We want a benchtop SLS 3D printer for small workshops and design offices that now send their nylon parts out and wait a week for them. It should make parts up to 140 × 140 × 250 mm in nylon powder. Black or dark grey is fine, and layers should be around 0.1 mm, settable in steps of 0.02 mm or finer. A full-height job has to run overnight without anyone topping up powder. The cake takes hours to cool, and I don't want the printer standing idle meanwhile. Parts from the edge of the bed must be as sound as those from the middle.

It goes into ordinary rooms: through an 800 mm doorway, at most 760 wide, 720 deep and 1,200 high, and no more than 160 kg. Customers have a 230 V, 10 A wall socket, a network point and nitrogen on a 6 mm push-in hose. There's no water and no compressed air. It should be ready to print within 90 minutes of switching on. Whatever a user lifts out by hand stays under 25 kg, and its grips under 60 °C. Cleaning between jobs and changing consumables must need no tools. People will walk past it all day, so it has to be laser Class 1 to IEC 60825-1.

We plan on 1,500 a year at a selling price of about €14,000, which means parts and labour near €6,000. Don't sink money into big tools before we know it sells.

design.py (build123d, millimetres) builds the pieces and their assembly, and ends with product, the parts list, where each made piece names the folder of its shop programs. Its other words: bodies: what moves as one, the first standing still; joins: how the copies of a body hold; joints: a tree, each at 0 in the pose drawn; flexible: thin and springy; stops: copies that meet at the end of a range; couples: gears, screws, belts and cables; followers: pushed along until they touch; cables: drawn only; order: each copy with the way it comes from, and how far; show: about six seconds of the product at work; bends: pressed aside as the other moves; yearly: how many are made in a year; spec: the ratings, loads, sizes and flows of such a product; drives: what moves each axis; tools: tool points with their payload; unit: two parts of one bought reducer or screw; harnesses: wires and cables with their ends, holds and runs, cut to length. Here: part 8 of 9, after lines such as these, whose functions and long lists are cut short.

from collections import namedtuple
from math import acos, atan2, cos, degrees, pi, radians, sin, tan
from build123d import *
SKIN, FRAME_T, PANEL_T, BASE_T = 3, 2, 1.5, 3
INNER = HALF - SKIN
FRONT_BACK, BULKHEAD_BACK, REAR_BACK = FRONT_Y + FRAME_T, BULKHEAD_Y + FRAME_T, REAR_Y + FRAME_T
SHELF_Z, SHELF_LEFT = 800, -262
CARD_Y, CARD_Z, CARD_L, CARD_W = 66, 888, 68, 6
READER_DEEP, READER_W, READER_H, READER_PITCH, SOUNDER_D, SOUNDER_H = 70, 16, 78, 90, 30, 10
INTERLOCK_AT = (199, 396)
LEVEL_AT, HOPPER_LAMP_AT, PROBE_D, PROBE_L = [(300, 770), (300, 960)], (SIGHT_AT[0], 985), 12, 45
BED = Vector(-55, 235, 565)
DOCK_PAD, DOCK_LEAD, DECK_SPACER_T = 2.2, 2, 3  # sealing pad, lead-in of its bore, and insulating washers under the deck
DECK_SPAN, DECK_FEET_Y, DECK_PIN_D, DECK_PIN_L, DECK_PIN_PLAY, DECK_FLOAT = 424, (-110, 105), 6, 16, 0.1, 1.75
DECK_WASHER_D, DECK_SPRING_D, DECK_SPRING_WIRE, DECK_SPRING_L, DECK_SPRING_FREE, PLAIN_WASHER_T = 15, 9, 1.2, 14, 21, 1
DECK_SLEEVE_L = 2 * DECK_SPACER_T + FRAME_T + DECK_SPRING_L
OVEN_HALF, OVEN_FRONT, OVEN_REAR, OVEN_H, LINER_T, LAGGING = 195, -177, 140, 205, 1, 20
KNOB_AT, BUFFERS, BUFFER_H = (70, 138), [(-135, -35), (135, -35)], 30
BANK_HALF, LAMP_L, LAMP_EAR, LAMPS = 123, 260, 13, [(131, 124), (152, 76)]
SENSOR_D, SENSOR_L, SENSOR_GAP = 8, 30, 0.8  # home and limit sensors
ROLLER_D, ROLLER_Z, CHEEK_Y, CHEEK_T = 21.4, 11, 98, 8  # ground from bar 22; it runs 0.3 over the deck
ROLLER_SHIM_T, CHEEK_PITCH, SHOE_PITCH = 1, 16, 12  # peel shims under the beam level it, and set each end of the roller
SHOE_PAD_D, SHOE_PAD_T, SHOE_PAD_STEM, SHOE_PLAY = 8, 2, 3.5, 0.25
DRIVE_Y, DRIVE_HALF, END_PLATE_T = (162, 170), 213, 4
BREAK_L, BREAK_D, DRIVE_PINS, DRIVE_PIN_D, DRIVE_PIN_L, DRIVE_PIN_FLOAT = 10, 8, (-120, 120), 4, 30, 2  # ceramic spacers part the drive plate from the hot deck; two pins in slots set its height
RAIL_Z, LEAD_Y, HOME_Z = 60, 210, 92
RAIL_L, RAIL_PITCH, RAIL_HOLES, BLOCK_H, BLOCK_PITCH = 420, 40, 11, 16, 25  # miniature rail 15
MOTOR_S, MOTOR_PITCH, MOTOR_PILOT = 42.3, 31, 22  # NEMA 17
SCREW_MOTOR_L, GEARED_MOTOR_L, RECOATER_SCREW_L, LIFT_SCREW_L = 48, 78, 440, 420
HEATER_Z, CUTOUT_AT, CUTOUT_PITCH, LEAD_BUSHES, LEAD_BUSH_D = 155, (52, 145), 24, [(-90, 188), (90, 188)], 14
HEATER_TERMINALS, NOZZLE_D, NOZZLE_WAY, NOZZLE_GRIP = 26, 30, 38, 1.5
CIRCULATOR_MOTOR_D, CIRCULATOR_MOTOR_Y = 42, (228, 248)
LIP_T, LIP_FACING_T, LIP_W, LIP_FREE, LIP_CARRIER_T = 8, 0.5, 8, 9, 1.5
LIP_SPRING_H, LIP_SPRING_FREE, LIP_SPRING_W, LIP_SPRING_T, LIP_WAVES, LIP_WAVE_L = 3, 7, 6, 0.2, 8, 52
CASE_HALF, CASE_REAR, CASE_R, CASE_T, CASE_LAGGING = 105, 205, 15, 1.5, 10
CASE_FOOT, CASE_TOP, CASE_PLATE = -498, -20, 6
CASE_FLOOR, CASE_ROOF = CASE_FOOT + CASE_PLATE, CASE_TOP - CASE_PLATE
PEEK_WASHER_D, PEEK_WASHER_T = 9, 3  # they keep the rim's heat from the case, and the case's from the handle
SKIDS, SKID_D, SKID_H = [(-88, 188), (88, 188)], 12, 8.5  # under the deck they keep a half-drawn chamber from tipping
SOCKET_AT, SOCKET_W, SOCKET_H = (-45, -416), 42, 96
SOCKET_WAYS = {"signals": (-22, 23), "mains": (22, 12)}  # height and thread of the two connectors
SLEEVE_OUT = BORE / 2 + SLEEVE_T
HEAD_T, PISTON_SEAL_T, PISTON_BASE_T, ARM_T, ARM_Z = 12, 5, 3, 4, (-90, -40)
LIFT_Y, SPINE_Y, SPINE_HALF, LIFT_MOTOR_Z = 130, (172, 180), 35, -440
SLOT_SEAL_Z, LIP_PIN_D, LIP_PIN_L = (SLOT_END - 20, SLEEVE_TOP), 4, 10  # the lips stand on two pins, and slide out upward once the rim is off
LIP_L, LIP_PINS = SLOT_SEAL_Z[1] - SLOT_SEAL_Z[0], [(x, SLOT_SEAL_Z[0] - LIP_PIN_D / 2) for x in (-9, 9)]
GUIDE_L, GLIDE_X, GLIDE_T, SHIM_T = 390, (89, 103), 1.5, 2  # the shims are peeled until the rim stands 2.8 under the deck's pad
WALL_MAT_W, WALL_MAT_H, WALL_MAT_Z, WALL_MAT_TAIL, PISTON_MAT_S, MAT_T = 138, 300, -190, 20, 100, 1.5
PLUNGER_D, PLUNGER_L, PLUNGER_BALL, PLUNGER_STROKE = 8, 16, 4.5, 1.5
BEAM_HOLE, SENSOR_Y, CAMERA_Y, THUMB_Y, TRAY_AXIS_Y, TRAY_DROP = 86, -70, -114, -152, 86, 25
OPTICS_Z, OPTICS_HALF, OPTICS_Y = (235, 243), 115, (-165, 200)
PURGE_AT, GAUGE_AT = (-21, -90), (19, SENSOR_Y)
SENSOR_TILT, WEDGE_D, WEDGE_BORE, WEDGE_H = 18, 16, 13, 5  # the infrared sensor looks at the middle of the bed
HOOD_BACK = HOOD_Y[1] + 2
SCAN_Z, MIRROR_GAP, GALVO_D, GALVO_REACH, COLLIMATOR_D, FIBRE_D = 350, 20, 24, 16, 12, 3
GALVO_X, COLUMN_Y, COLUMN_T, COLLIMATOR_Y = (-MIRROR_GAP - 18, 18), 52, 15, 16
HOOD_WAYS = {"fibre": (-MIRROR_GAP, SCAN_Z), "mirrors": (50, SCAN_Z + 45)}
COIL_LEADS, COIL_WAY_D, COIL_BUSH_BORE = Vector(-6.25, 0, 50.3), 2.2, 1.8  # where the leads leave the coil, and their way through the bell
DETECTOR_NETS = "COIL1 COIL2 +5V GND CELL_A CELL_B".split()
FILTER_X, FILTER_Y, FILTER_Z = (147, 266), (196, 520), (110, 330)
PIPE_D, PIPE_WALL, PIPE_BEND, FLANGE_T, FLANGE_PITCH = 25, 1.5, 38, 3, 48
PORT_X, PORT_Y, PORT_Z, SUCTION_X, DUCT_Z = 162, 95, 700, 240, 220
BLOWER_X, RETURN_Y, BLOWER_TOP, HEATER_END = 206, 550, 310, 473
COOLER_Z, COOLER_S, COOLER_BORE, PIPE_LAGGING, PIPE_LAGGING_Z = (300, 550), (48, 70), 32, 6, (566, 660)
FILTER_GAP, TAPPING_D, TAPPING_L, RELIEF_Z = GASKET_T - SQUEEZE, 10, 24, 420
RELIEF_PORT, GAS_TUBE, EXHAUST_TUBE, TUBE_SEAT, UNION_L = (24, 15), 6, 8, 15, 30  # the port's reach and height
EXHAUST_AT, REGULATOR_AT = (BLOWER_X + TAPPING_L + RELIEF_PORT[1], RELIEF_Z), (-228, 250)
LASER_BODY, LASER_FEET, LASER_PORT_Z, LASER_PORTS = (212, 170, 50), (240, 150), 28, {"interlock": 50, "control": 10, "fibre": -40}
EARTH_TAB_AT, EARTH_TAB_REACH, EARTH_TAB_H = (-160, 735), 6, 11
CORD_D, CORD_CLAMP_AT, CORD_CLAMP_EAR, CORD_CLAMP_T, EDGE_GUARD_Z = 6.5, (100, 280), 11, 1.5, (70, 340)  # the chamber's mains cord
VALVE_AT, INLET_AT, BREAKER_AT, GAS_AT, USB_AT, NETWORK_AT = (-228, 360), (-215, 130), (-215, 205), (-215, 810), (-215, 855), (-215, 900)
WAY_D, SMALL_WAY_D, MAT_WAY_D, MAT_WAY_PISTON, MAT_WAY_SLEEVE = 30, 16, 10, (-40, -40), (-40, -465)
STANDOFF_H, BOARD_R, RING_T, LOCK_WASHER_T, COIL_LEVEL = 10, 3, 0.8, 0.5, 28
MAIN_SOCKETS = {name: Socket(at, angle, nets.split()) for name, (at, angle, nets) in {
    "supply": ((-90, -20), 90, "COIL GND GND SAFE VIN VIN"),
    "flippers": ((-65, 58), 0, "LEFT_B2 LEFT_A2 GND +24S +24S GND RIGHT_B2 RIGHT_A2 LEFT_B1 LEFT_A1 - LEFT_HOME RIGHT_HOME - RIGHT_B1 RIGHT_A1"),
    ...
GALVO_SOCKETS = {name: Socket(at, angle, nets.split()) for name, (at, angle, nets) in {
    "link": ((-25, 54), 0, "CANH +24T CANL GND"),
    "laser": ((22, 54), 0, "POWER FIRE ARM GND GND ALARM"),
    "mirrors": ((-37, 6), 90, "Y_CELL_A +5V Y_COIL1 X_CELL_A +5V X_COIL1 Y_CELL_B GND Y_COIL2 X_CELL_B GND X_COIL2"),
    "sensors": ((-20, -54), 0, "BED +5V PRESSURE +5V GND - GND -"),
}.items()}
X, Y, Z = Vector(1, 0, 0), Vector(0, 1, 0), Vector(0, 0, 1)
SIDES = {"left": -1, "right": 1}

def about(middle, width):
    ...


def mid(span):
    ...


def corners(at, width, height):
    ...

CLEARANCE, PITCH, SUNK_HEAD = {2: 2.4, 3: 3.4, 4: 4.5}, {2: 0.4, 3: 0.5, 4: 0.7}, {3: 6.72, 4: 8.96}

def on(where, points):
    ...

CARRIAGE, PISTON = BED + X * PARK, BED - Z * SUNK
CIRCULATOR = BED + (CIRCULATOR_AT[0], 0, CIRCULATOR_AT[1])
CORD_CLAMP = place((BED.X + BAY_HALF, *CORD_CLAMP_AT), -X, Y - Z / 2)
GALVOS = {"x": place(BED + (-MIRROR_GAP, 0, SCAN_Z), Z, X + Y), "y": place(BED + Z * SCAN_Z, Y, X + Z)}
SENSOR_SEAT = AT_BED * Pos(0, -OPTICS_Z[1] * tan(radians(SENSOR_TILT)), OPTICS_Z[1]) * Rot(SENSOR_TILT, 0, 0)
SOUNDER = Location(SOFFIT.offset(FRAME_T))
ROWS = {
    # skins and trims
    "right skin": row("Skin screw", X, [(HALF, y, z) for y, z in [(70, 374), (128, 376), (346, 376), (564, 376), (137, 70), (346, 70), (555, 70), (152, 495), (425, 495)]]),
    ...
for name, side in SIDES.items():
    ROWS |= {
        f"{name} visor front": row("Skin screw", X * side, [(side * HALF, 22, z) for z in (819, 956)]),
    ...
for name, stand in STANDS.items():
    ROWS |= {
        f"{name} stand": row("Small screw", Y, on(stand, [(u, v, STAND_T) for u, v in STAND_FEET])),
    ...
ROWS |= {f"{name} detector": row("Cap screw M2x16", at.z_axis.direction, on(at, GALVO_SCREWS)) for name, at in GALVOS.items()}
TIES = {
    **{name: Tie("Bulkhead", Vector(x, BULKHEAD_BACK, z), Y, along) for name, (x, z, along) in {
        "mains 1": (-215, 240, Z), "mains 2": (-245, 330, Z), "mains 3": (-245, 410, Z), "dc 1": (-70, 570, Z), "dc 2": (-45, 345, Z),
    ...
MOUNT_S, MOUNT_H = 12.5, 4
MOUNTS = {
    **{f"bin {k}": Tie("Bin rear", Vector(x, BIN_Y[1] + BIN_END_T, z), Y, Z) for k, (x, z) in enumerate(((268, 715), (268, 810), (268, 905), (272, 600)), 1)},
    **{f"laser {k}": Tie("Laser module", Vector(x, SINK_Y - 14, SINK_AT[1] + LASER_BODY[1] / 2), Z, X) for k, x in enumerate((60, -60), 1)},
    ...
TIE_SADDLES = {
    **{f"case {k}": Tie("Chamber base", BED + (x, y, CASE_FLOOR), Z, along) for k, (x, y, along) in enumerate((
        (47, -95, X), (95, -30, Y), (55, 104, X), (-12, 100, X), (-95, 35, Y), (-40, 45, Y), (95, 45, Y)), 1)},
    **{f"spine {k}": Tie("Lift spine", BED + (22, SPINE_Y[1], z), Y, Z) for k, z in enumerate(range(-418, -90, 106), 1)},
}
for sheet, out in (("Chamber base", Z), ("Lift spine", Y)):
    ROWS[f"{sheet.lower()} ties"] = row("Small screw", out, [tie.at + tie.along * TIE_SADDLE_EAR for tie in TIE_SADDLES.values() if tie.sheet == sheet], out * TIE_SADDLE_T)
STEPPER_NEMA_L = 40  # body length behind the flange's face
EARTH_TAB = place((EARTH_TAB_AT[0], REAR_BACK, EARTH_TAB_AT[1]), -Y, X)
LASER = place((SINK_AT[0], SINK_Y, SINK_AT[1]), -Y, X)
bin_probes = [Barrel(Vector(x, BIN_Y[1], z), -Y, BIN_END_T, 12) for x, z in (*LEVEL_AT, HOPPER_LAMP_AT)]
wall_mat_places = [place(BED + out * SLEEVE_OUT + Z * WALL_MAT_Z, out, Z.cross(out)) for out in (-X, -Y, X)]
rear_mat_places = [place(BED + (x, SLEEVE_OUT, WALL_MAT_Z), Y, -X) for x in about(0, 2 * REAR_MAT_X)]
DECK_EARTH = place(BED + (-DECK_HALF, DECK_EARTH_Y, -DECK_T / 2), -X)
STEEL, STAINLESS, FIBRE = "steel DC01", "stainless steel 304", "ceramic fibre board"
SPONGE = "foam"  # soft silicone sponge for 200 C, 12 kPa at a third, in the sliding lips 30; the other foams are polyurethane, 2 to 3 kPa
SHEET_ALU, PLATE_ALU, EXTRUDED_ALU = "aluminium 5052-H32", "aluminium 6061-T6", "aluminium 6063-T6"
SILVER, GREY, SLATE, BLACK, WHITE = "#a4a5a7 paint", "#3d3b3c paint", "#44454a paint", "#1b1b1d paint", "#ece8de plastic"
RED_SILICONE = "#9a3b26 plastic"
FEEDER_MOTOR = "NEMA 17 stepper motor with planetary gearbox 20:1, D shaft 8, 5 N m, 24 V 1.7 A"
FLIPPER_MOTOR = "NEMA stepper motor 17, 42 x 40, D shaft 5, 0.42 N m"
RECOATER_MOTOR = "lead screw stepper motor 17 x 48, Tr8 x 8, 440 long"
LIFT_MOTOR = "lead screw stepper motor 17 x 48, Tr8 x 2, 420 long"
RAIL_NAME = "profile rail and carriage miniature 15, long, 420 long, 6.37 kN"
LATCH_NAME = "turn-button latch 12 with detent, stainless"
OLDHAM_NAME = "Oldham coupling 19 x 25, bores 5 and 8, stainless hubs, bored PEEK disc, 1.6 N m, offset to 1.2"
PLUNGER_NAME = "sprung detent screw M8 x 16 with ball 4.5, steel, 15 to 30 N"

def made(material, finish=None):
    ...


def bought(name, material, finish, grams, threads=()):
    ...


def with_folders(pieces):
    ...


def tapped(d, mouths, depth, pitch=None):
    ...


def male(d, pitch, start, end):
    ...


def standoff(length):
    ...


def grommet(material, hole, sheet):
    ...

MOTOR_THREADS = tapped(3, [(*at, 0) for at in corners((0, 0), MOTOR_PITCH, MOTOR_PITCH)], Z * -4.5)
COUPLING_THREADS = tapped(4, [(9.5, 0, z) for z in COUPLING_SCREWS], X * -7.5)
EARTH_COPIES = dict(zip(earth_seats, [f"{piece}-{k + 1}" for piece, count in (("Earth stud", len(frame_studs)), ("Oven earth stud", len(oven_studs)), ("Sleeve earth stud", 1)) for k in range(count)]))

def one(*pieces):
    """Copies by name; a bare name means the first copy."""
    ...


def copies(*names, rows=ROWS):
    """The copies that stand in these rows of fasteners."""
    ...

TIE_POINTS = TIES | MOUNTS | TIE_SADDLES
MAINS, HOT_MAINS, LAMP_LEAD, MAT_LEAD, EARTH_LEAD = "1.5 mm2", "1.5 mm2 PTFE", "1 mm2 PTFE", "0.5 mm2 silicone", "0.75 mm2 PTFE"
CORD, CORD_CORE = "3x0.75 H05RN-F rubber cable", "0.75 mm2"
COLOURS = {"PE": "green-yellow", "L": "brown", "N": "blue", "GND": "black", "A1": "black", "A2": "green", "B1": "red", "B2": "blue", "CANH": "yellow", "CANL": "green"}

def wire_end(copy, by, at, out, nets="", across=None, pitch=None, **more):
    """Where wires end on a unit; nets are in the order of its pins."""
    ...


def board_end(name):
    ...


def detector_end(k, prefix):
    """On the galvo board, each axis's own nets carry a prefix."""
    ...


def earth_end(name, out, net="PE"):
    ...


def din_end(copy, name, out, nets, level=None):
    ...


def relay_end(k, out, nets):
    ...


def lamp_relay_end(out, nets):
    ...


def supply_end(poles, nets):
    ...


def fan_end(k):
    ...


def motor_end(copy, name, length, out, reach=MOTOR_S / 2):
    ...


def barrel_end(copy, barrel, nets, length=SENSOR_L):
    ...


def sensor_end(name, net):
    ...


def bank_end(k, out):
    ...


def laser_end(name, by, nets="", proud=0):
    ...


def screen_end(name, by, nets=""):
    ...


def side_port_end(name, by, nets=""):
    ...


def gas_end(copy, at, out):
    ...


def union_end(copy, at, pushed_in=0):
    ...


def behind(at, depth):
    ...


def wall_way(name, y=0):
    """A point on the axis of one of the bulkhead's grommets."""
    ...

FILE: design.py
def hood_way(name, y=0):
    return BED + (HOOD_WAYS[name][0], HOOD_BACK + FRAME_T / 2 + y, HOOD_WAYS[name][1])


def fork(at, along):
    return {"at": list(at), "along": list(along)}


def colour(net):
    return COLOURS.get(net.rpartition("_")[2], "red" if net[0] == "+" or net == "VIN" else "white")


def harness(name, after, bundle, ends, runs, wires=(), cables=(), holds=None, cover=None):
    """bundle: its diameter at the ties. wires: source, load, size and amps, for each net that both ends have, or for the nets named after them.
    cables: source, load, kind, diameter and amps, and nets likewise."""
    used = set()

    def pin(at, net):
        pins = [k for k, other in enumerate(ends[at]["nets"], 1) if other == net]
        k = next((k for k in pins if (at, k) not in used), pins[-1])
        used.add((at, k))
        return str(k)

    def named(net, load):
        own = net.removeprefix(ends[load].get("prefix", ""))
        return net if own == net else f"{net}>{own}"

    def shared(source, load, nets=()):
        return [(named(net, load), pin(source, net), pin(load, net)) for net in nets or ends[load]["nets"] if net != "-" and net in ends[source]["nets"]]

    def plain(run):
        """Between two ties with no length given, the bundle is drawn straight."""
        if isinstance(run, dict):
            return {**run, "via": plain(run["via"])}
        via = [run[0]]
        for before, stop in zip(run, run[1:]):
            if isinstance(before, str) and isinstance(stop, str):
                via.append(round((TIE_POINTS[stop].at - TIE_POINTS[before].at).length) + 1)
            via.append(stop if isinstance(stop, (str, int)) else list(stop))
        return via

    stops = [stop for run in runs for stop in (run["via"] if isinstance(run, dict) else run) if isinstance(stop, str)]
    ties = {stop: {"tie": f"{tie.sheet}-1", **fork(tie.at + tie.out * bundle / 2, tie.along)} for stop, tie in TIES.items() if stop in stops}
    for piece, spots in (("Tie mount", MOUNTS), ("Tie saddle", TIE_SADDLES)):
        ties |= {stop: {"tie": f"{piece}-{k}", **fork(tie.at + tie.out * (MOUNT_H + bundle / 2), tie.along)} for k, (stop, tie) in enumerate(spots.items(), 1) if stop in stops}
    return {
        "name": name, "after": one(after)[0], "holds": ties | {stop: ties.get(stop, {}) | hold for stop, hold in (holds or {}).items()}, "runs": [plain(covered(cover, *run) if cover and isinstance(run, list) else run) for run in runs],
        "wires": [[net, f"{source}.{a}", f"{load}.{b}", f"{size} {colour(net)}", amps * (net != "PE")] for source, load, size, amps, *nets in wires for net, a, b in shared(source, load, nets)],
        "cables": [{"kind": kind, "d": d, "from": source, "to": load, **({"cores": [[*core, colour(core[0]), amps] for core in shared(source, load, nets)]} if ends[load]["nets"] else {"amps": amps})}
                   for source, load, kind, d, amps, *nets in cables],
        "ends": {at: {key: value for key, value in entry.items() if key not in ("nets", "prefix")} for at, entry in ends.items()},
    }


def covered(cover, *via):
    return {"via": via, "cover": cover}


def bank_harness(name, k):
    """The lamps' own leads and the housing's earth wire end on the oven's rear wall, where a screwdriver reaches them through the mouth."""
    side = SIDES[name]
    lamps = {level: wire_end(f"Quartz lamp-{number}", "lead", BED + (side * (x - 7), LAMP_L / 2 - 2, z), -X * side, f"ZONE{number}_L N", Z, 2)
             for level, number, (x, z) in zip(("upper", "lower"), (2 * k - 1, 2 * k), LAMPS)}
    return harness(f"{name.title()} lamps", "@oven", 3, {
        "block": bank_end(k, -Z), **lamps, "stud": {**earth_end(f"{name} bank", -X * side), "after": EARTH_COPIES[f"{name} bank"]}},
        runs=[["block", 85, "upper"], ["block", 95, "lower"], ["block", 80, "stud"]],
        wires=[("block", load, LAMP_LEAD, 0.9) for load in ("upper", "lower", "stud")])


def lamp_feed(name):
    """From its bush, where silicone seals it in, to a bank's terminal block."""
    side = SIDES[name]
    return [f"{name} bush", 118, BED + (side * 89, OVEN_REAR - 10, 187), BED + (side * 80, OVEN_REAR - 20, 165), f"{name} bank"]


def coil_harness(name, k):
    """The winding's sleeved ends pass the end bell in a bush, and are soldered into the detector board."""
    at, way = GALVOS[name], GALVOS[name].z_axis.direction
    return harness(f"{name.upper()} coil", f"Detector board-{k}", 1.5, {
        "board": {"board": f"Detector board-{k}", "ref": "J2", "out": list(-way), "nets": DETECTOR_NETS[:2]},
        "coil": wire_end(f"Galvo coil-{k}", "lead", on(at, [COIL_LEADS])[0], way, "COIL1 COIL2", at.y_axis.direction)},
        runs=[["board", 16, "coil"]],
        wires=[("board", "coil", "AWG28 PTFE", 0.5)])


WIRED = "Fibre grommet-1"  # the electrics are wired once they all stand on the bulkhead
HEATER_LEADS = BED + (0, LEAD_Y, HEATER_Z)
CHAMBER_SOCKETS = {name: BED + (SOCKET_AT[0], CASE_T - CASE_HALF, SOCKET_AT[1] + z) for name, (z, _) in SOCKET_WAYS.items()}
CHAMBER_NETS, WALL_NETS = " ".join(MAIN_SOCKETS["chamber"].nets), "WALL_L WALL_N PE"
MAT_LEADS = (0, -WALL_MAT_H / 2 - WALL_MAT_TAIL, 4)
COIL_AT, COIL_R, COIL_TURNS = BED + (-42, -12, CASE_FLOOR + 25), 28, 3  # the piston heater's lead is set in a coil
LEAD_COIL = [COIL_AT + (-COIL_R * sin(pi * k / 2), -COIL_R * cos(pi * k / 2), 28 * k) for k in range(1, 4 * COIL_TURNS)]

# The leads to the visor and to the rear panel keep a free loop, so that both can be plugged in before they go on.
HARNESSES = [
    harness("Inlet", WIRED, 5, {
        "inlet": wire_end("Mains inlet", "spade 6.3", behind(INLET_AT, 30) + Z * 6, -Y, "IN_L IN_N", X, 12),
        "breaker": wire_end("Breaker", "spade 6.3", behind(BREAKER_AT, 44) + X * 8, -Y, "IN_L IN_N", X, 8)},
        runs=[["inlet", 95, "breaker"]],
        wires=[("inlet", "breaker", MAINS, 7.5)]),
    harness("Earth", WIRED, 3, {
        "inlet": wire_end("Mains inlet", "spade 6.3", behind(INLET_AT, 30) - Z * 6, -Y, "PE"), "stud": earth_end("inlet", -Z)},
        runs=[["inlet", 120, "stud"]],
        wires=[("inlet", "stud", MAINS, 0)]),
    harness("Panel earth", WIRED, 3, {
        "stud": earth_end("panel", X), "tab": wire_end("Earth tab", "spade 6.3", on(EARTH_TAB, [(EARTH_TAB_REACH, 0, EARTH_TAB_H - 7)])[0], -Y, "PE")},
        runs=[["stud", 260, "tab"]],
        wires=[("stud", "tab", MAINS, 0)]),
    harness("Mains", WIRED, 7, {
        "breaker": wire_end("Breaker", "spade 6.3", behind(BREAKER_AT, 44) - X * 8, -Y, "L N", X, 8), "contactor": din_end("Contactor", "contactor", -Z, "N L -"),
        "supply": supply_end(slice(3), "L N PE"), "stud": earth_end("supply", Z)},
        holds={"branch": fork((-195, 510, 272), X)},
        runs=[["breaker", 110, "mains 1", 45, "branch", 95, "contactor"], ["branch", 85, "mains 2", "mains 3", 90, "supply"], ["stud", 55, "mains 2"]],
        cover="sleeve",
        wires=[("breaker", "contactor", MAINS, 7.5), ("contactor", "supply", MAINS, 1.8), ("stud", "supply", MAINS, 0)]),
    harness("Heaters", WIRED, 10, {
        "contactor": din_end("Contactor", "contactor", Z, "N SAFE_L -"), "fuse": din_end("Fuse holder", "fuse", Z, "N MATS_L"),
        "neutral": din_end("Distribution block-1", "neutral", Z, "- N N N N -"), "earth": din_end("Distribution block-2", "earth", Z, "- PE PE PE PE -"),
        "relay 1": lamp_relay_end(-X, "ZONE1_L ZONE2_L SAFE_L ZONE3_L ZONE4_L"), **{f"relay {k}": relay_end(k, -X, f"{net}_L SAFE_L") for k, net in enumerate(("AIR", "MATS"), 2)},
        **{f"{name} bank": bank_end(k, Z) for k, name in enumerate(SIDES, 1)},
        "heater": wire_end("Air heater", "ferrule", HEATER_LEADS + Z * HEATER_TERMINALS, Z, "AIR_L N PE", Y, 8), "stud": earth_end("oven", -X)},
        holds={"middle": fork((-104, 508, 412), X), "rise": fork((-90, 502, 478), Z), "through": fork(wall_way("heaters", -8), Y),
               "relays": fork((-12, 507, 395), X - Z), "lower relays": fork((-2, 507, 360), Z),
               **{f"{name} bush": {"by": "glue", "on": f"Ceramic bush-{k}", **fork(BED + (x, DRIVE_Y[1], z), Y)} for k, (name, (x, z)) in enumerate(zip(SIDES, LEAD_BUSHES), 1)}},
        runs=[["neutral", 90, "heat 1", 40, "middle", 55, "heat 2", 50, "relays", 40, "relay 3"],
              ["earth", 70, "heat 1"], ["contactor", 65, "middle"], ["fuse", 90, "heat 2"], ["relays", 40, "lower relays", 35, "relay 2"], ["lower relays", 100, "relay 1"],
              ["middle", 75, "rise", 50, "heat 3", "heat 4", "heat 5", 100, "through", 84, *lamp_feed("left")], ["stud", 75, "rise"],
              ["through", 95, "heater"], ["through", 90, "heat 6", "heat 7", "heat 8", 135, *lamp_feed("right")]],
        cover="sleeve",
        wires=[("contactor", "neutral", MAINS, 4.8, "N"), ("contactor", "fuse", MAINS, 1.1), ("contactor", "relay 3", MAINS, 5.9), ("relay 3", "relay 2", MAINS, 4.8),
               ("relay 2", "relay 1", MAINS, 3.5), ("stud", "earth", MAINS, 0), ("relay 3", "fuse", MAINS, 1.1),
               *[(source, "heater", HOT_MAINS, 1.3) for source in ("relay 2", "neutral", "earth")],
               *[(source, f"{name} bank", HOT_MAINS, amps) for source, amps in (("relay 1", 0.9), ("neutral", 1.8), ("earth", 0)) for name in SIDES]]),
    *[bank_harness(name, k) for k, name in enumerate(SIDES, 1)],
    harness("Enclosure earth", WIRED, 3, {
        "stud": earth_end("enclosure", -X), "wall": earth_end("wall", -Z), "liner": earth_end("liner", Y), "deck": wire_end("Deck", "ring M4", DECK_EARTH.position, Y, "PE", -X)},
        holds={"branch": fork((-279, 440, 574), Y)},
        runs=[["stud", 60, "branch", 98, "bonding", 42, "liner"], ["bonding", 48, "deck"], ["branch", 130, (-280, 398, 610), "wall"]],
        wires=[("stud", "wall", HOT_MAINS, 0), ("stud", "liner", HOT_MAINS, 0), ("stud", "deck", HOT_MAINS, 0)]),
    harness("Low voltage", WIRED, 7, {
        "supply": supply_end(slice(3, 9), "GND GND GND VIN VIN VIN"), "board": board_end("supply"), "coil": din_end("Contactor", "contactor", Z, "- SAFE COIL", COIL_LEVEL),
        "laser": wire_end("Laser module", "Mega-Fit 2x2", on(LASER, [(0, LASER_BODY[1] / 2, LASER_PORT_Z)])[0], Z, "VIN - GND -", X), "bond": earth_end("bond", X, "GND")},
        holds={"branch": fork((-125, 524, 448), X)},
        runs=[["supply", 60, "branch", 150, "dc 1", 90, "board"], ["coil", 85, "branch"], ["bond", 85, "branch"], ["branch", 146, "dc 2", 120, "laser"]],
        cover="braid",
        wires=[("supply", "board", "AWG18", 4.2), ("supply", "laser", "AWG14", 5.4), ("board", "coil", "AWG22", 0.13), ("supply", "bond", MAINS, 0)]),
    harness("Lower bay", WIRED, 8, {
        "board": board_end("lower"), "relay 1": lamp_relay_end(X, "ZONE1 ZONE2 +24S ZONE3 ZONE4"), **{f"relay {k}": relay_end(k, X, f"+24S RELAY{k}") for k in (2, 3)},
        "fan 1": fan_end(1), "fan 2": fan_end(2), "bay fan": fan_end(4),
        "blower": wire_end("Blower", "lead", (BLOWER_X - 28, FILTER_Y[1] + 66, DUCT_Z), -X, "+24F BLOWER", Y), "laser": laser_end("interlock", "Micro-Fit 2x1", "LOOP1 LOOP2"),
        "switch": wire_end("Interlock switch", "screw", (INTERLOCK_AT[0], FRONT_BACK + 31, INTERLOCK_AT[1] - 40), Y, "+24S DOOR LOOP1 LOOP2", X)},
        runs=[["board", 95, "low 1", "low 2", "low 3", "low 4", 120, "laser 1", "laser 2", 150, (-95, 590, 270), "fan 1"], ["laser 1", 145, (35, 590, 270), "fan 2"], ["low 4", 145, "blower"], ["low 4", 130, (128, 520, 205), "laser"],
              ["low 4", 65, "low 5", 150, wall_way("fan", 10), wall_way("fan", -10), "bay fan"], ["low 1", 75, "relay 3"], ["low 2", 60, "relay 2"], ["low 3", 80, "relay 1"], ["low 1", 147, wall_way("interlock", 10), wall_way("interlock", -10), "switch 1", "switch 2", "switch 3", 110, "switch"]],
        cover="braid",
        wires=[*[("board", f"relay {k}", "AWG22", 0.02) for k in (1, 2, 3)], ("board", "blower", "AWG22", 1.3), ("board", "fan 1", "AWG22", 0.17), ("board", "fan 2", "AWG22", 0.34), ("fan 2", "bay fan", "AWG22", 0.17),
               ("board", "switch", "AWG24", 0.13), ("laser", "switch", "AWG24", 0.02)]),
    harness("Flippers", WIRED, 5, {
        "board": board_end("flippers"), **{f"{name} sensor": sensor_end(name, f"{name.upper()}_HOME") for name in SIDES},
        **{f"{name} motor": motor_end(f"Flipper motor leads-{k}", name, STEPPER_NEMA_L, -X * side, MOTOR_S / 2 + 12) for k, (name, side) in enumerate(SIDES.items(), 1)}},
        holds={"through": fork(wall_way("flippers", -6), Y)},
        runs=[["board", 105, "through", 85, "left flipper", 90, "left motor"], ["left flipper", 130, (-180, 455, 478), "left sensor"],
              ["through", 90, "right flipper", 90, "right motor"], ["right flipper", 130, (70, 455, 478), "right sensor"]],
        cover="braid",
        wires=[wire for name in SIDES for wire in (("board", f"{name} motor", "AWG24", 1.2), ("board", f"{name} sensor", "AWG26", 0.01))]),
    harness("Recoater", WIRED, 5, {
        "board": board_end("oven"), "motor": motor_end("Recoater motor", "recoater", SCREW_MOTOR_L, Z), "sensor": sensor_end("recoater", "RECOATER_HOME"),
        "cut-out": wire_end("Thermal cut-out-1", "spade 6.3", BED + (CUTOUT_AT[0], OVEN_REAR + FRAME_T + 15, CUTOUT_AT[1]), Y, "DOOR SAFE", Z, 10),
        "thermistor": wire_end("Air heater", "lead", HEATER_LEADS + X * 19, X, "NTC_AIR GND", Y),
        "circulator": wire_end("Circulator", "lead", CIRCULATOR + (0, mid(CIRCULATOR_MOTOR_Y), -CIRCULATOR_MOTOR_D / 2), -Z, "+24T CIRCULATOR", Y)},
        holds={"through": fork(wall_way("oven", -6), Y)},
        runs=[["board", 75, "through", 100, "oven 1", "oven 2", 125, "motor"], ["oven 2", 135, "sensor"], ["through", 90, "cut-out"], ["through", 75, "thermistor"],
              ["through", 95, "oven 3", "oven 4", 110, "circulator"]],
        cover="braid",
        wires=[("board", "motor", "AWG24", 1.2), ("board", "sensor", "AWG26", 0.01), ("board", "cut-out", "AWG22 PTFE", 0.13), ("board", "thermistor", "AWG26 PTFE", 0.001),
               ("board", "circulator", "AWG22 PTFE", 0.4)]),
    harness("Hopper", copies("bin")[-1], 5, {
        "board": board_end("hopper"), "motor": motor_end("Feeder motor", "feeder", GEARED_MOTOR_L, Z), "sensor": sensor_end("feeder", "FEEDER_HOME"),
        "empty": barrel_end("Level sensor-1", bin_probes[0], "+24S EMPTY GND", PROBE_L), "full": barrel_end("Level sensor-2", bin_probes[1], "+24S FULL GND", PROBE_L),
        "lamp": barrel_end("Hopper lamp", bin_probes[2], "+24S LAMP")},
        runs=[["board", 165, wall_way("hopper", 12), wall_way("hopper", -12), "hopper 1", 190, "bin 1", "bin 2", "bin 3", 135, "lamp"], ["hopper 1", 90, "motor"], ["hopper 1", 145, "feeder", 95, "bin 4", 75, "sensor"],
              ["bin 1", 85, "empty"], ["bin 3", 85, "full"]],
        cover="braid",
        wires=[("board", "motor", "AWG24", 1.2), *[("board", load, "AWG26", 0.04) for load in ("sensor", "empty", "full", "lamp")]]),
    harness("Upper bay", WIRED, 7, {
        "board": board_end("top"), "scanner": board_end("link"), "screen": screen_end("power", "Micro-Fit 2x2", "CANH +24T CANL GND"), "fan": fan_end(3),
        "valve": wire_end("Gas valve", "lead", (VALVE_AT[0] + 14, VALVE_AT[1], SHELF_Z + 45), X, "+24F VALVE", Y)},
        holds={"through": fork(wall_way("top", -6), Y)},
        runs=[["board", 85, "top 1", "top 2", 115, "through"], covered("twisted", "through", 110, "top 3", "top 4", "top 5", 185, "screen"), covered("twisted", "top 3", 70, "scanner"),
              ["top 2", 230, "fan"], ["through", 110, "valve 1", "valve 2", 145, "valve"]],
        cover="braid",
        wires=[("board", "scanner", "AWG22", 1), ("board", "screen", "AWG22", 0.5), ("board", "valve", "AWG22", 0.17), ("board", "fan", "AWG22", 0.17)]),
    harness("Mirrors", WIRED, 8, {
        "board": board_end("mirrors"), "X": detector_end(1, "X_"), "Y": detector_end(2, "Y_")},
        holds={"through": fork(hood_way("mirrors"), Y)},
        runs=[["board", 285, (85, 340, 900), (45, 425, 955), "through", 160, "X"], ["through", 105, "Y"]],
        cover="braid",
        # drive and position signals are screened apart; the screens' drain wires share the galvo board's GND contacts
        cables=[cable for axis in "YX" for cable in (("board", axis, "2x0.14 screened cable", 3.5, 0.5, f"{axis}_COIL1", f"{axis}_COIL2"),
                                                     ("board", axis, "4x0.14 screened cable", 3.9, 0.02, "+5V", "GND", f"{axis}_CELL_A", f"{axis}_CELL_B"))]),
    *[coil_harness(name, k) for k, name in enumerate(GALVOS, 1)],
    harness("Bed sensors", WIRED, 4, {
        "board": board_end("sensors"), "infrared": wire_end("Infrared sensor", "lead", on(SENSOR_SEAT, [(0, 0, WEDGE_H + 14)])[0], SENSOR_SEAT.z_axis.direction, "+5V BED GND", X),
        "pressure": wire_end("Pressure sensor", "lead", BED + (*GAUGE_AT, OPTICS_Z[1] + 28), Z, "+5V PRESSURE GND")},
        holds={"branch": fork((10, 155, 862), X)},
        runs=[["board", 85, "sensors", 140, "branch", 90, "infrared"], ["branch", 65, "pressure"]],
        cover="braid",
        wires=[("board", load, "AWG26 PTFE", 0.01) for load in ("infrared", "pressure")]),

    harness("Laser", WIRED, 8, {
        "board": board_end("laser"), "control": laser_end("control", "Micro-Fit 2x3", " ".join(GALVO_SOCKETS["laser"].nets)), "source": laser_end("fibre", "lead", proud=4),
        "collimator": wire_end("Collimator", "lead", BED + (-MIRROR_GAP, COLLIMATOR_Y + 65, SCAN_Z), Y)},
        holds={"pair": fork((132, 545, 250), Z), "hood": {"by": "Fibre grommet-1", **fork(hood_way("fibre"), Y)}},
        runs=[["source", 175, "pair", 280, (170, 522, 385), "fibre 1", "fibre 2", "fibre 3", 140, "fibre 4", "fibre 5", 305, wall_way("fibre", 20), wall_way("fibre", -10), "hood", 63, "collimator"],
              ["control", 120, "pair"], ["fibre 3", 375, wall_way("laser", 20), wall_way("laser", -20), "board"]],
        cables=[("source", "collimator", "fibre", FIBRE_D, 0), ("board", "control", "6x0.14 screened cable", 4.4, 0.01)]),
    harness("Data", WIRED, 8, {
        "network": wire_end("Network socket", "RJ45", behind(NETWORK_AT, 30), -Y, across=X), "usb": wire_end("USB socket", "USB-A", behind(USB_AT, 30), -Y, across=X),
        "to network": screen_end("network", "RJ45"), "to usb": screen_end("usb", "USB-A")},
        holds={"through": fork(wall_way("data", 10), Y), "front": fork((-60, 115, 908), X - Y)},
        runs=[["network", 110, "through", 150, "data 1", "data 2", "data 3", 205, "front", 65, "to network"], ["usb", 95, "through"], ["front", 75, "to usb"]],
        cables=[("network", "to network", "Cat6", 5.5, 0), ("usb", "to usb", "USB cable", 4, 0.1)]),
    harness("Camera", WIRED, 4, {
        "camera": wire_end("Camera", "lead", BED + (0, CAMERA_Y, OPTICS_Z[1] + 16), Z), "screen": screen_end("camera", "USB-A")},
        runs=[["camera", 170, "screen"]],
        cables=[("screen", "camera", "USB cable", 3.5, 0.4)]),
    harness("Card reader", WIRED, 4, {
        "reader": wire_end("Card reader", "lead", (INNER - FRAME_T - READER_DEEP, CARD_Y, CARD_Z), -X), "screen": side_port_end("reader", "USB-A")},
        runs=[["reader", 170, "screen"]],
        cables=[("screen", "reader", "USB cable", 3.5, 0.1)]),
    harness("Sounder", "Sounder", 2, {
        "speaker": wire_end("Sounder", "lead", on(SOUNDER, [(-SOUNDER_D / 2, 0, SOUNDER_H / 2)])[0], -X, "SOUND GND", Y), "screen": side_port_end("sounder", "JST PH 2", "SOUND GND")},
        runs=[["speaker", 80, "sounder", 125, "screen"]],
        cover="twisted",
        wires=[("screen", "speaker", "AWG26", 0.3)]),
    harness("Nitrogen inlet", WIRED, GAS_TUBE, {
        "inlet": union_end("Gas inlet", GAS_AT), "valve": gas_end("Gas valve", VALVE_AT, Y)},
        runs=[["inlet", 260, wall_way("gas", 10), wall_way("gas", -10), "valve"]],
        cables=[("inlet", "valve", "PU hose 6x4", GAS_TUBE, 0)]),
    harness("Nitrogen link", WIRED, GAS_TUBE, {
        "valve": gas_end("Gas valve", VALVE_AT, -Y), "regulator": gas_end("Gas regulator", REGULATOR_AT, Y)},
        runs=[["valve", 67, "regulator"]],
        cables=[("valve", "regulator", "PU hose 6x4", GAS_TUBE, 0)]),
    harness("Nitrogen purge", WIRED, GAS_TUBE, {
        "regulator": gas_end("Gas regulator", REGULATOR_AT, -Y), "purge": wire_end("Purge fitting", "fitting", BED + (*PURGE_AT, OPTICS_Z[1] + 19), Z)},
        runs=[["regulator", 265, (-190, 160, 850), (-115, 155, 885), "purge"]],
        cables=[("regulator", "purge", "PU hose 6x4", GAS_TUBE, 0)]),
    harness("Exhaust", WIRED, EXHAUST_TUBE, {
        "valve": wire_end("Relief valve", "fitting", (EXHAUST_AT[0], RETURN_Y + RELIEF_PORT[0] - TUBE_SEAT, RELIEF_Z), Y), "union": union_end("Exhaust union", EXHAUST_AT, TUBE_SEAT)},
        runs=[["valve", 67, "union"]],
        cables=[("valve", "union", "PTFE hose 8x6", EXHAUST_TUBE, 0)]),
    harness("Build chamber", "@front shell", 7, {
        **{end: wire_end("Chamber socket", "lead", CHAMBER_SOCKETS[name] + (SOCKET_W / 2 + 4, 8, 0), X, nets, Z) for end, name, nets in (("socket", "signals", CHAMBER_NETS), ("mains", "mains", WALL_NETS))},
        **{f"rear {name}": wire_end(f"Slot wall heater-{k}", "lead", on(rear_mat_places[k - 1], [MAT_LEADS])[0], -Z, "WALL_L WALL_N", X) for k, name in enumerate(SIDES, 1)},
        "splices": {"by": "splice", **fork(BED + (40, -SLEEVE_OUT - 9, SOCKET_AT[1]), Z), "row": list(X), "pitch": 6, "body": "chamber", "nets": ["WALL_L", "WALL_N", "PE", "+24S", "GND"]},
        **{f"{name} wall": wire_end(f"Wall heater-{k}", "lead", on(wall_mat_places[k - 1], [MAT_LEADS])[0], -Z, f"WALL_L WALL_N NTC_{name.upper()} GND", Z.cross(out))
           for k, (name, out) in enumerate((("left", -X), ("front", -Y), ("right", X)), 1)},
        "piston": wire_end("Piston heater", "lead", PISTON + (*MAT_WAY_PISTON, -HEAD_T - MAT_T), -Z, "+24H MAT NTC_PISTON GND"), "motor": motor_end("Lift motor", "lift", SCREW_MOTOR_L, X),
        "bottom": sensor_end("bottom", "BOTTOM"), "top": sensor_end("top", "TOP"), "earth": wire_end("Chamber base", "ring M4", ROWS["chamber earth"].points[0] - Z * RING_T, -Y, "PE", Z),
        "sleeve": earth_end("sleeve", X)},
        holds={"case 6": {"after": "Sleeve pin-1"}},  # the piston's lead is tied to the base before that shuts the sleeve
        runs=[["socket", 90, "case 1", 113, BED + (93, -93, CASE_FLOOR + 9), "case 2", "case 7", 100, BED + (95, 95, CASE_FLOOR + 9), "case 3", 70, "case 4", 150, BED + (-95, 95, CASE_FLOOR + 9), "case 5", 150, "left wall"],
              ["case 1", 85, "splices"], ["case 1", 165, "front wall"], ["case 2", 148, "right wall"], ["case 3", 50, "motor"], ["case 3", 60, "earth"], ["case 7", 120, BED + (96, 96, CASE_FLOOR + 25), "sleeve"],
              ["mains", 135, "case 1"], ["case 3", 150, "rear right"], ["case 4", 150, "rear left"],
              ["case 3", 160, BED + (48, SPINE_Y[1] + 8, CASE_FLOOR + 25), "spine 1", "spine 2", "spine 3", "spine 4", 95, "top"], ["spine 1", 80, "bottom"],
              ["case 4", 95, BED + (MAT_WAY_SLEEVE[0], SLEEVE_OUT, MAT_WAY_SLEEVE[1]), "case 6", 725, *LEAD_COIL, "piston"]],
        cover="sleeve",
        wires=[("mains", "splices", MAT_LEAD, 1.1, "WALL_L", "WALL_N"), ("socket", "splices", "AWG26 PTFE", 0.02, "+24S", "GND"),
               *[(*ends, EARTH_LEAD, 0, "PE") for ends in (("mains", "splices"), ("splices", "earth"), ("splices", "sleeve"))],
               *[("splices", f"rear {name}", MAT_LEAD, 0.11) for name in SIDES],
               *[("splices", f"{name} wall", MAT_LEAD, 0.3, "WALL_L", "WALL_N") for name in ("left", "front", "right")],
               *[(source, f"{name} wall", "AWG26 PTFE", 0.001, net) for name in ("left", "front", "right") for source, net in (("socket", f"NTC_{name.upper()}"), ("splices", "GND"))],
               ("socket", "piston", "AWG22 silicone", 2.1, "+24H", "MAT"), ("socket", "piston", "AWG26 silicone", 0.001, "NTC_PISTON"), ("splices", "piston", "AWG26 silicone", 0.001),
               ("socket", "motor", "AWG24 PTFE", 1.2), *[wire for name in ("bottom", "top") for wire in (("socket", name, "AWG26 PTFE", 0.01, name.upper()), ("splices", name, "AWG26 PTFE", 0.01))]]),
    harness("Chamber cable", WIRED, 11, {
        "board": board_end("chamber"), "fuse": din_end("Fuse holder", "fuse", -Z, "WALL_N WALL_L"), "stud": earth_end("chamber", X),
        "jacket": {"by": "strip", **fork(wall_way("mats", 8), -Y), "nets": WALL_NETS.split()},
        "plug": wire_end("Chamber socket", "M23 19", CHAMBER_SOCKETS["signals"] + Y, -Y, CHAMBER_NETS, exit=list(X), fitted_in_place=True),
        "mains plug": wire_end("Chamber socket", "M12 power 3", CHAMBER_SOCKETS["mains"] + Y, -Y, WALL_NETS, exit=list(X), fitted_in_place=True)},
        holds={"anchorage": {"by": "Cord clamp-1", **fork(on(CORD_CLAMP, [(0, 0, CORD_D / 2 + CORD_CLAMP_T)])[0], CORD_CLAMP.y_axis.direction)}},
        runs=[["board", 205, wall_way("chamber", 12), wall_way("chamber", -12), "chamber 1", 115, "bay 1", "bay 2", "bay 3", "bay 4", 680, (125, 75, 250), (110, 45, 100), (0, 40, 100), "plug"],
              {"via": ["bay 3", 160, "anchorage", 580, (125, 70, 200), (95, 65, 110), (0, 65, 130), "mains plug"]},
              {"via": ["jacket", 135, "mats 1", 105, "mats 2", 122, "bay 1"]}, ["fuse", 55, "jacket"], ["stud", 80, wall_way("mats", 26) - X * 14, "jacket"]],
        cover="braid",
        wires=[("board", "plug", "AWG22 flex 600 V", 1.2, "LIFT_A1", "LIFT_A2", "LIFT_B1", "LIFT_B2"), ("board", "plug", "AWG22 flex 600 V", 2.1, "+24H", "MAT"),
               ("board", "plug", "AWG26 PTFE", 0.02, "+24S", "GND", "BOTTOM", "TOP", "NTC_PISTON", "NTC_LEFT", "NTC_FRONT", "NTC_RIGHT"), ("fuse", "jacket", CORD_CORE, 1.1), ("stud", "jacket", CORD_CORE, 0)],
        cables=[("jacket", "mains plug", CORD, CORD_D, 1.1)]),
]

product = {
    "name": "Benchtop laser sintering 3D printer",
    "yearly": 1500,
    "pieces": with_folders({
        # frame
        "Base plate": made(STEEL, BLACK),
        "Foot rail": made(STEEL, BLACK),
        "Front frame": made(STEEL, BLACK),
        "Rear frame": made(STEEL, BLACK),
        "Left frame": made(STEEL, BLACK),
        "Hinge doubler": made(STEEL, BLACK),
        "Right frame": made(STEEL, BLACK),
        "Left bay wall": made(STEEL, BLACK),
        "Right bay wall": made(STEEL, BLACK),
        "Bulkhead": made(STEEL, BLACK),
        "Roof beam": made(STEEL, BLACK),
        "Optics shelf": made(STEEL, BLACK),
        "Cable pocket": made(STEEL, BLACK),
        "Chamber guide": made(STAINLESS),
        "Glide strip": made("PTFE slideway liner", "#3f6b5c plastic"),
        "Guide shim": bought(f"laminated peel shim 4.3 x 18 x {SHIM_T}, stainless", STAINLESS, "stainless steel", 3.8),
        "Cord clamp": bought(f"P-clip for cord {CORD_D}, 12 wide, hole M4, heat-stabilised", "PA6", "black plastic", 1.2),
        "Edge guard": bought(f"edge protection U profile for sheet {FRAME_T}, {EDGE_GUARD_Z[1] - EDGE_GUARD_Z[0]} long", "rubber EPDM", "black rubber", 8),
        "Chamber stop": made(STEEL, BLACK),
        "Detent bracket": made(STEEL, "zinc steel"),
        "Ball plunger body": bought(PLUNGER_NAME, "mild steel", "blackened steel", 4.8, male(PLUNGER_D, 1.25, -PLUNGER_L, 0)),
        "Ball plunger ball": bought(PLUNGER_NAME, "hardened steel", "hardened steel", 0.4),
        "Plunger nut": {"bought": "ISO4035 M8"},
        "Foot": bought("levelling foot, fixed base M10 x 30, base 30, 150 kg", "steel", "black plastic", 26, male(10, 1.5, 0, 30)),
        "Foot nut": bought("hexagon weld nut M10", "mild steel S235", "steel", 10, tapped(10, [(0, 0, 0)], Z * 8.4, 1.5)),
        "Foot lock nut": {"bought": "ISO4035 M10", "finish": "blackened steel"},
        "Bench bracket": made(STEEL, BLACK),
        # skins and visor
        "Left skin": made(SHEET_ALU, SILVER),
        "Right skin": made(SHEET_ALU, SILVER),
        "Top cover": made(SHEET_ALU, SILVER),
        "Rear panel": made(SHEET_ALU, GREY),
        "Visor band": made(SHEET_ALU, SILVER),
        "Fascia": made("acrylic", "#050506 plastic"),
        "Fascia tape": made("foam", "black rubber"),
        "Fascia carrier": made(STEEL, BLACK),
        "Touchscreen": bought("touchscreen 10.1 inch 1280 x 800 with panel computer, Ethernet, USB and CAN, 24 V 12 W", "glass", "#3d4044 plastic", 600),
        "Card reader": bought("RFID insertion card reader 13.56 MHz with USB lead and M3 inserts, 5 V 0.5 W", "ABS", "black plastic", 60, tapped(3, [p - X * FRAME_T for p in ROWS["card reader"].points], X * -8)),
        "Sounder": bought("enclosed loudspeaker 30 x 10 with adhesive gasket and leads, 8 ohm, 1 W", "ABS", "black plastic", 8),
        "Hand pocket": made("ABS", "#4b4947 plastic"),
        "Left trim": made(STEEL, GREY),
        "Right trim": made(STEEL, GREY),
        "Strike plate": made(STEEL, "zinc steel"),
        "Hatch": made(SHEET_ALU, SILVER),
        "Hatch catch": bought("flush finger cup with magnetic catch 30 N", "ABS", "black plastic", 55, tapped(3, [(-2, -4, z) for z in about(0, 114)], X * -7)),
        "Hatch keeper": bought("self-adhesive steel keeper for magnetic catch", "steel", "zinc steel", 4),
        "Hinge fixed leaf": bought("cranked butt hinge 50 x 30, stainless", STAINLESS, "stainless steel", 13),
        "Hinge moving leaf": bought("cranked butt hinge 50 x 30, stainless", STAINLESS, "stainless steel", 11),
        # front door
        "Door band": made(SHEET_ALU, SILVER),
        "Door face": made(STEEL, GREY),
        "Door grip": made("ABS", "#1d1d1f plastic"),
        "Door liner": made(STEEL, BLACK),
        "Nut plate": made(STEEL, BLACK),
        "Door pan": made(STEEL, BLACK),
        "Door gasket": made("foam", "black rubber"),
        "Door stiffener": made(STEEL, GREY),
        "Door stile": made(STEEL, GREY),
        "Door hinge frame half": bought("mortised concealed hinge 96 mm, 180 deg", "zinc", "nickel", 70),
        "Door hinge door half": bought("mortised concealed hinge 96 mm, 180 deg", "zinc", "nickel", 110),
        "Door magnet": bought("flat magnetic catch 100 N", "steel", "nickel", 70),
        "Interlock switch": bought("safety door switch 31 x 96, 2 NC 1 NO, 24 V", "PA6-GF30", "#b8281e plastic", 110, tapped(3, [(x, 0, -18) for x in about(0, 20)], Y * 8)),
        "Interlock tongue": bought("actuator tongue for safety door switch", STAINLESS, "stainless steel", 18),
        # hopper and feeder
        "Hopper side": made(SHEET_ALU, SLATE),
        "Hopper front": made(SHEET_ALU, SLATE),
        "Hopper rear": made(SHEET_ALU, SLATE),
        "Hopper lug": made(SHEET_ALU, SLATE),
        "Hopper rim": made(SHEET_ALU, SLATE),
        "Hopper lid": made(SHEET_ALU, SLATE),
        "Lid end": made(SHEET_ALU, SLATE),
        "Lid ledge": made(SHEET_ALU, SLATE),
        "Finger cheek": made(SHEET_ALU, SLATE),
        "Window gasket": made("foam", "black rubber"),
        "Lid seal": made("foam", "black rubber"),
        "Lid stay": made(SHEET_ALU, SLATE),
        "Sight window": made("PC", "#f58a0a plastic"),
        "Bin bowl": made(STAINLESS),
        "Bin wall": made(STAINLESS),
        "Bin front": made(STAINLESS),
        "Bin rear": made(STAINLESS),
        "Bin baffle": made(STAINLESS),
        "Spout flange": made(STAINLESS),
        "Spout gasket": made(SPONGE, RED_SILICONE),
        "Level sensor": bought("capacitive level sensor M12 x 45, 8 mm, PNP 24 V, with lead", "PBT-GF30", "#d8b21e plastic", 25, male(PROBE_D, 1, 0, -45)),
        "Hopper lamp": bought("LED spot lamp M12 x 30, white, sealed, 24 V 1 W, with lead", "brass", "nickel", 14, male(PROBE_D, 1, 0, -SENSOR_L)),
        "Panel nut M12": bought("panel nut M12 x 1", "brass", "nickel", 4, tapped(PROBE_D, [(0, 0, 0)], Z * 4, 1)),
        "Feeder seal": made("felt", "felt"),
        "Feeder rotor": made(EXTRUDED_ALU),
        "Rotor cap": made(SHEET_ALU),
        "Feeder shaft": made("stainless steel 303"),
        "Motor stand": made(STAINLESS),
        "Feeder motor": bought(FEEDER_MOTOR, "steel", "black paint", 560, MOTOR_THREADS),
        "Feeder motor shaft": bought(FEEDER_MOTOR, "steel", "steel", 16),
        "Feeder coupling": bought("set screw shaft coupling 19 x 25, bores 8 and 8", "steel", "steel", 44, COUPLING_THREADS),
        # print enclosure
        "Deck": made(PLATE_ALU),
        "Deck washer": bought(f"PEEK spacer washer 6.2 x {DECK_WASHER_D} x {DECK_SPACER_T}", "PEEK", "#b9a88c plastic", 0.6),
        "Deck pin": {"bought": f"ISO2338 {DECK_PIN_D}x{DECK_PIN_L}", "finish": "stainless steel"},
        "Deck sleeve": bought(f"stainless spacer sleeve 4.3 x {DECK_PIN_D} x {DECK_SLEEVE_L}", STAINLESS, "stainless steel", 2.4),
        "Deck spring": made(STAINLESS),  # 45 N as fitted
        "Plain washer": bought("large plain washer M4, 4.3 x 12 x 1, stainless", STAINLESS, "stainless steel", 0.8),
        "Heater washer": bought("steatite insulating washer 4.3 x 12 x 3", "steatite", WHITE, 0.8),
        "Powder fence": made(PLATE_ALU),
        "Oven liner": made(STAINLESS),
        "Inlet flap": made("silicone", RED_SILICONE),
        "Inlet strip": made(STAINLESS),
        "Beam seal": made(SPONGE, RED_SILICONE),
        **dict.fromkeys(("Beam seal facing", "Slot seal facing"), {**bought(f"filled PTFE slideway tape {LIP_T} x {LIP_FACING_T}, one side etched for bonding, 260 C, {LIP_L} long", "PTFE slideway liner", "#3f6b5c plastic", 3.7), "flexible": True}),
        "Lip carrier": made(STAINLESS),
        "Lip spring": {**bought(f"linear wave spring {LIP_SPRING_W} x {LIP_SPRING_T} x {LIP_WAVES * LIP_WAVE_L}, {LIP_WAVES} waves, free height {LIP_SPRING_FREE}, 33 N at {LIP_SPRING_H}", "stainless spring steel 301", "stainless steel", 4), "flexible": True},
        "Lip rib": made(STAINLESS),
        "Lip stop": made(STAINLESS),
        "Lip pin": {"bought": f"ISO2338 {LIP_PIN_D}x{LIP_PIN_L}", "finish": "stainless steel"},
        "Nozzle baffle": made(STAINLESS),
        "Heater duct": made(STAINLESS),
        "Duct lagging": bought(f"glass fibre pipe sleeve {PIPE_D} x {PIPE_LAGGING}, 76 long", "glass fibre", WHITE, 10),
        "Circulator": bought("hot-gas radial blower 24 V 10 W, 300 L/min at 300 Pa, to 250 C, lagged scroll, cooling disc", STAINLESS, "stainless steel", 480),
        "Glazing channel": made("silicone", "black rubber"),
        "Glazing bar": made(STAINLESS),
        "Liner seal": made("silicone", RED_SILICONE),
        "Nozzle grommet": {**grommet("silicone", NOZZLE_WAY, FRAME_T), "bought": f"silicone sealing grommet, hole {NOZZLE_WAY}, sheet {FRAME_T}, tube {NOZZLE_D}"},
        "Liner front": made(STAINLESS),
        "Oven front plate": made(STEEL, BLACK),
        "Oven rear wall": made(STAINLESS),
        "Rear insulation": made(FIBRE, WHITE),
        "Left insulation": made(FIBRE, WHITE),
        "Right insulation": made(FIBRE, WHITE),
        "Top insulation": made(FIBRE, WHITE),
        "Wall spacer": standoff(LAGGING),
        "Gas port": made(STAINLESS),
        "Oven door rail": made(EXTRUDED_ALU),
        "Oven door glass": bought("heat-reflecting borosilicate pane 310 x 142 x 4", "glass", "clear", 392),
        "Oven door seal": made(SPONGE, "black rubber"),
        "Oven door knob": bought("silicone knob 22 x 16, for bonding to glass", "silicone", "black rubber", 5),
        "Oven door buffer": bought(f"conical silicone buffer 20 x {BUFFER_H}", "silicone", "black rubber", 6),
        "Hinge block": made(PLATE_ALU),
        "Latch housing": bought(LATCH_NAME, STAINLESS, "stainless steel", 15, [{"male": True, "d": 12, "pitch": 1, "from": [0, 0, 0], "to": [0, 8, 0]}]),
        "Latch nut": bought("panel nut M12 x 1, stainless", STAINLESS, "stainless steel", 2, tapped(12, [(0, 0, 0)], Z * 3, 1)),
        "Latch button": bought(LATCH_NAME, STAINLESS, "stainless steel", 23),
        "Lamp housing": made(STAINLESS),
        "Lamp end plate": made(STAINLESS),
        "Lamp reflector": made(STAINLESS),
        "Lamp mask": made(STAINLESS),
        "Quartz lamp": bought("quartz tube infrared lamp 230 V 200 W, 260 long, end-weighted filament, both leads at the ear's end", "quartz glass", "#f3e9d8 plastic", 35),
        "Air heater": bought("in-line air heater 230 V 300 W, T body, with thermistor and thermal cut-out", STAINLESS, "stainless steel", 380, tapped(4, [(x, 0, HEATER_END - BED.Y - DRIVE_Y[1]) for x in about(0, FLANGE_PITCH)], Z * -6)),
        "Thermal cut-out": bought("ceramic thermal cut-out, opens at 220 C, reset by hand, 10 A", "steatite", WHITE, 6),
        "Ceramic bush": bought("steatite feed-through bush 14 x 7 x 34", "steatite", WHITE, 8),
        "Ceramic terminal block": bought("porcelain terminal block, 4 poles, 4 mm2, 450 V", "steatite", WHITE, 28),
        # troughs, flippers and recoater
        "Trough": made(STAINLESS),
        "Trough gasket": made("silicone", RED_SILICONE),
        "Trough end": made(PLATE_ALU),
        "Flipper shaft": made(STAINLESS),
        "Flipper paddle": made(STAINLESS),
        "Flipper motor": bought(FLIPPER_MOTOR, "die-cast aluminium", "aluminium", 53.2, MOTOR_THREADS),
        "Flipper motor stator": bought(FLIPPER_MOTOR, "laminated steel", "black paint", 222.6),
        "Flipper motor leads": bought(FLIPPER_MOTOR, "copper wire in pvc", "red plastic", 0.23),
        "Flipper motor shaft": bought(FLIPPER_MOTOR, "stainless steel 303", "ground steel", 4.1),
        "Flipper coupling": bought(OLDHAM_NAME, STAINLESS, "stainless steel", 17, COUPLING_THREADS[:1]),
        "Flipper coupling disc": bought(OLDHAM_NAME, "PEEK", "#b9a88c plastic", 1.5),
        "Flipper coupling hub": bought(OLDHAM_NAME, STAINLESS, "stainless steel", 20, COUPLING_THREADS[1:]),
        "Bush": bought("flanged graphite bronze bush 8 x 12 s7 x 8, dry, 300 C", "bronze", "bronze", 5),
        "Shaft seal": bought("spring-energised PTFE shaft seal 8 x 12 x 3, 260 C", "PTFE", WHITE, 0.4),
        "Home sensor": bought("inductive sensor M8 x 30, flush, 2.5 mm on all metals, PNP 24 V, 120 C, with lead", STAINLESS, "stainless steel", 9, male(SENSOR_D, 1, 0, -SENSOR_L)),
        "Panel nut M8": bought("panel nut M8 x 1", "brass", "nickel", 3, tapped(SENSOR_D, [(0, 0, 0)], Z * 4, 1)),
        "Datum pin": {"bought": "ISO2338 5x10"},
        "Drive plate": made(PLATE_ALU),
        "Drive spacer": bought(f"steatite insulating spacer 4.3 x {BREAK_D} x {BREAK_L}", "steatite", WHITE, 1),
        "Drive pin": {"bought": f"ISO2338 {DRIVE_PIN_D}x{DRIVE_PIN_L}", "finish": "stainless steel"},
        "Recoater motor plate": made(STAINLESS),
        "Recoater bearing plate": made(STAINLESS),
        "Rail": bought(RAIL_NAME, "bearing steel", "ground steel", 445),
        "Rail block": bought(RAIL_NAME, "bearing steel", "ground steel", 92, tapped(3, [(*at, BLOCK_H) for at in corners((0, 0), BLOCK_PITCH, BLOCK_PITCH)], Z * -4.5)),
        "Recoater motor": bought(RECOATER_MOTOR, "steel", "black paint", 364, MOTOR_THREADS),
        "Recoater screw": bought(RECOATER_MOTOR, STAINLESS, "rolled steel", 145),
        "Recoater nut": bought(RECOATER_MOTOR, "brass", "brass", 14),
        "Recoater saddle": made(PLATE_ALU),
        "Recoater beam": made("stainless steel 303"),  # it leads a tenth of the heat that aluminium would to the rail's block
        "Recoater cap": made(PLATE_ALU, "blue anodised aluminium"),
        "Roller cheek": made(PLATE_ALU),
        "Recoater roller": made("stainless steel 303"),
        "Roller pinion": made("brass C360"),
        "Roller rack": made("stainless steel 303"),
        "Guide shoe": made(PLATE_ALU),
        "Shoe pad": bought(f"graphite-filled polyimide slide pad {SHOE_PAD_D} x {SHOE_PAD_T} with stem {SHOE_PAD_STEM}, dry, 290 C", "polyimide", "#3a3128 plastic", 0.2),
        "Roller shim": bought(f"laminated peel shim 24 x {CHEEK_T} x {ROLLER_SHIM_T}, leaves 0.025, stainless", STAINLESS, "stainless steel", 1.1),
        "Guide post": made(PLATE_ALU),
        "Guide rod": bought("hardened ground stainless flat guide bar 8 x 15 x 387", "stainless steel 420", "ground steel", 352),
        # build chamber
        "Chamber base": made(PLATE_ALU),
        "Chamber top": made(PLATE_ALU),
        "Chamber rim": made(PLATE_ALU),
        "Rim washer": bought(f"PEEK spacer washer 4.3 x {PEEK_WASHER_D} x {PEEK_WASHER_T}", "PEEK", "#b9a88c plastic", 0.2),
        "Sleeve pin": {"bought": "ISO2338 4x16"},
        "Skid": bought(f"PEEK glide button {SKID_D} x {SKID_H} with stud M4", "PEEK", "#b9a88c plastic", 1.5, male(4, PITCH[4], 0, -CASE_PLATE)),
        "Chamber seal": made(SPONGE, "black rubber"),
        "Chamber sleeve": made(EXTRUDED_ALU),
        "Slot seal": made(SPONGE, RED_SILICONE),
        "Seal strip": made(STAINLESS),
        "Lift spine": made(PLATE_ALU),
        "Stop pin": {"bought": "ISO2338 5x16"},
        "Limit plate": made(STAINLESS),
        "Lift motor plate": made(PLATE_ALU),
        "Lift motor": bought(LIFT_MOTOR, "steel", "black paint", 364, MOTOR_THREADS),
        "Lift screw": bought(LIFT_MOTOR, STAINLESS, "rolled steel", 139),
        "Lift nut": bought(LIFT_MOTOR, "brass", "brass", 14),
        "Lift bracket": made(PLATE_ALU),
        "Lift arm": made(STAINLESS),
        "Piston base": made(STAINLESS),
        "Piston seal": made("felt", "felt"),  # aramid felt for 230 C
        "Piston head": made(PLATE_ALU),
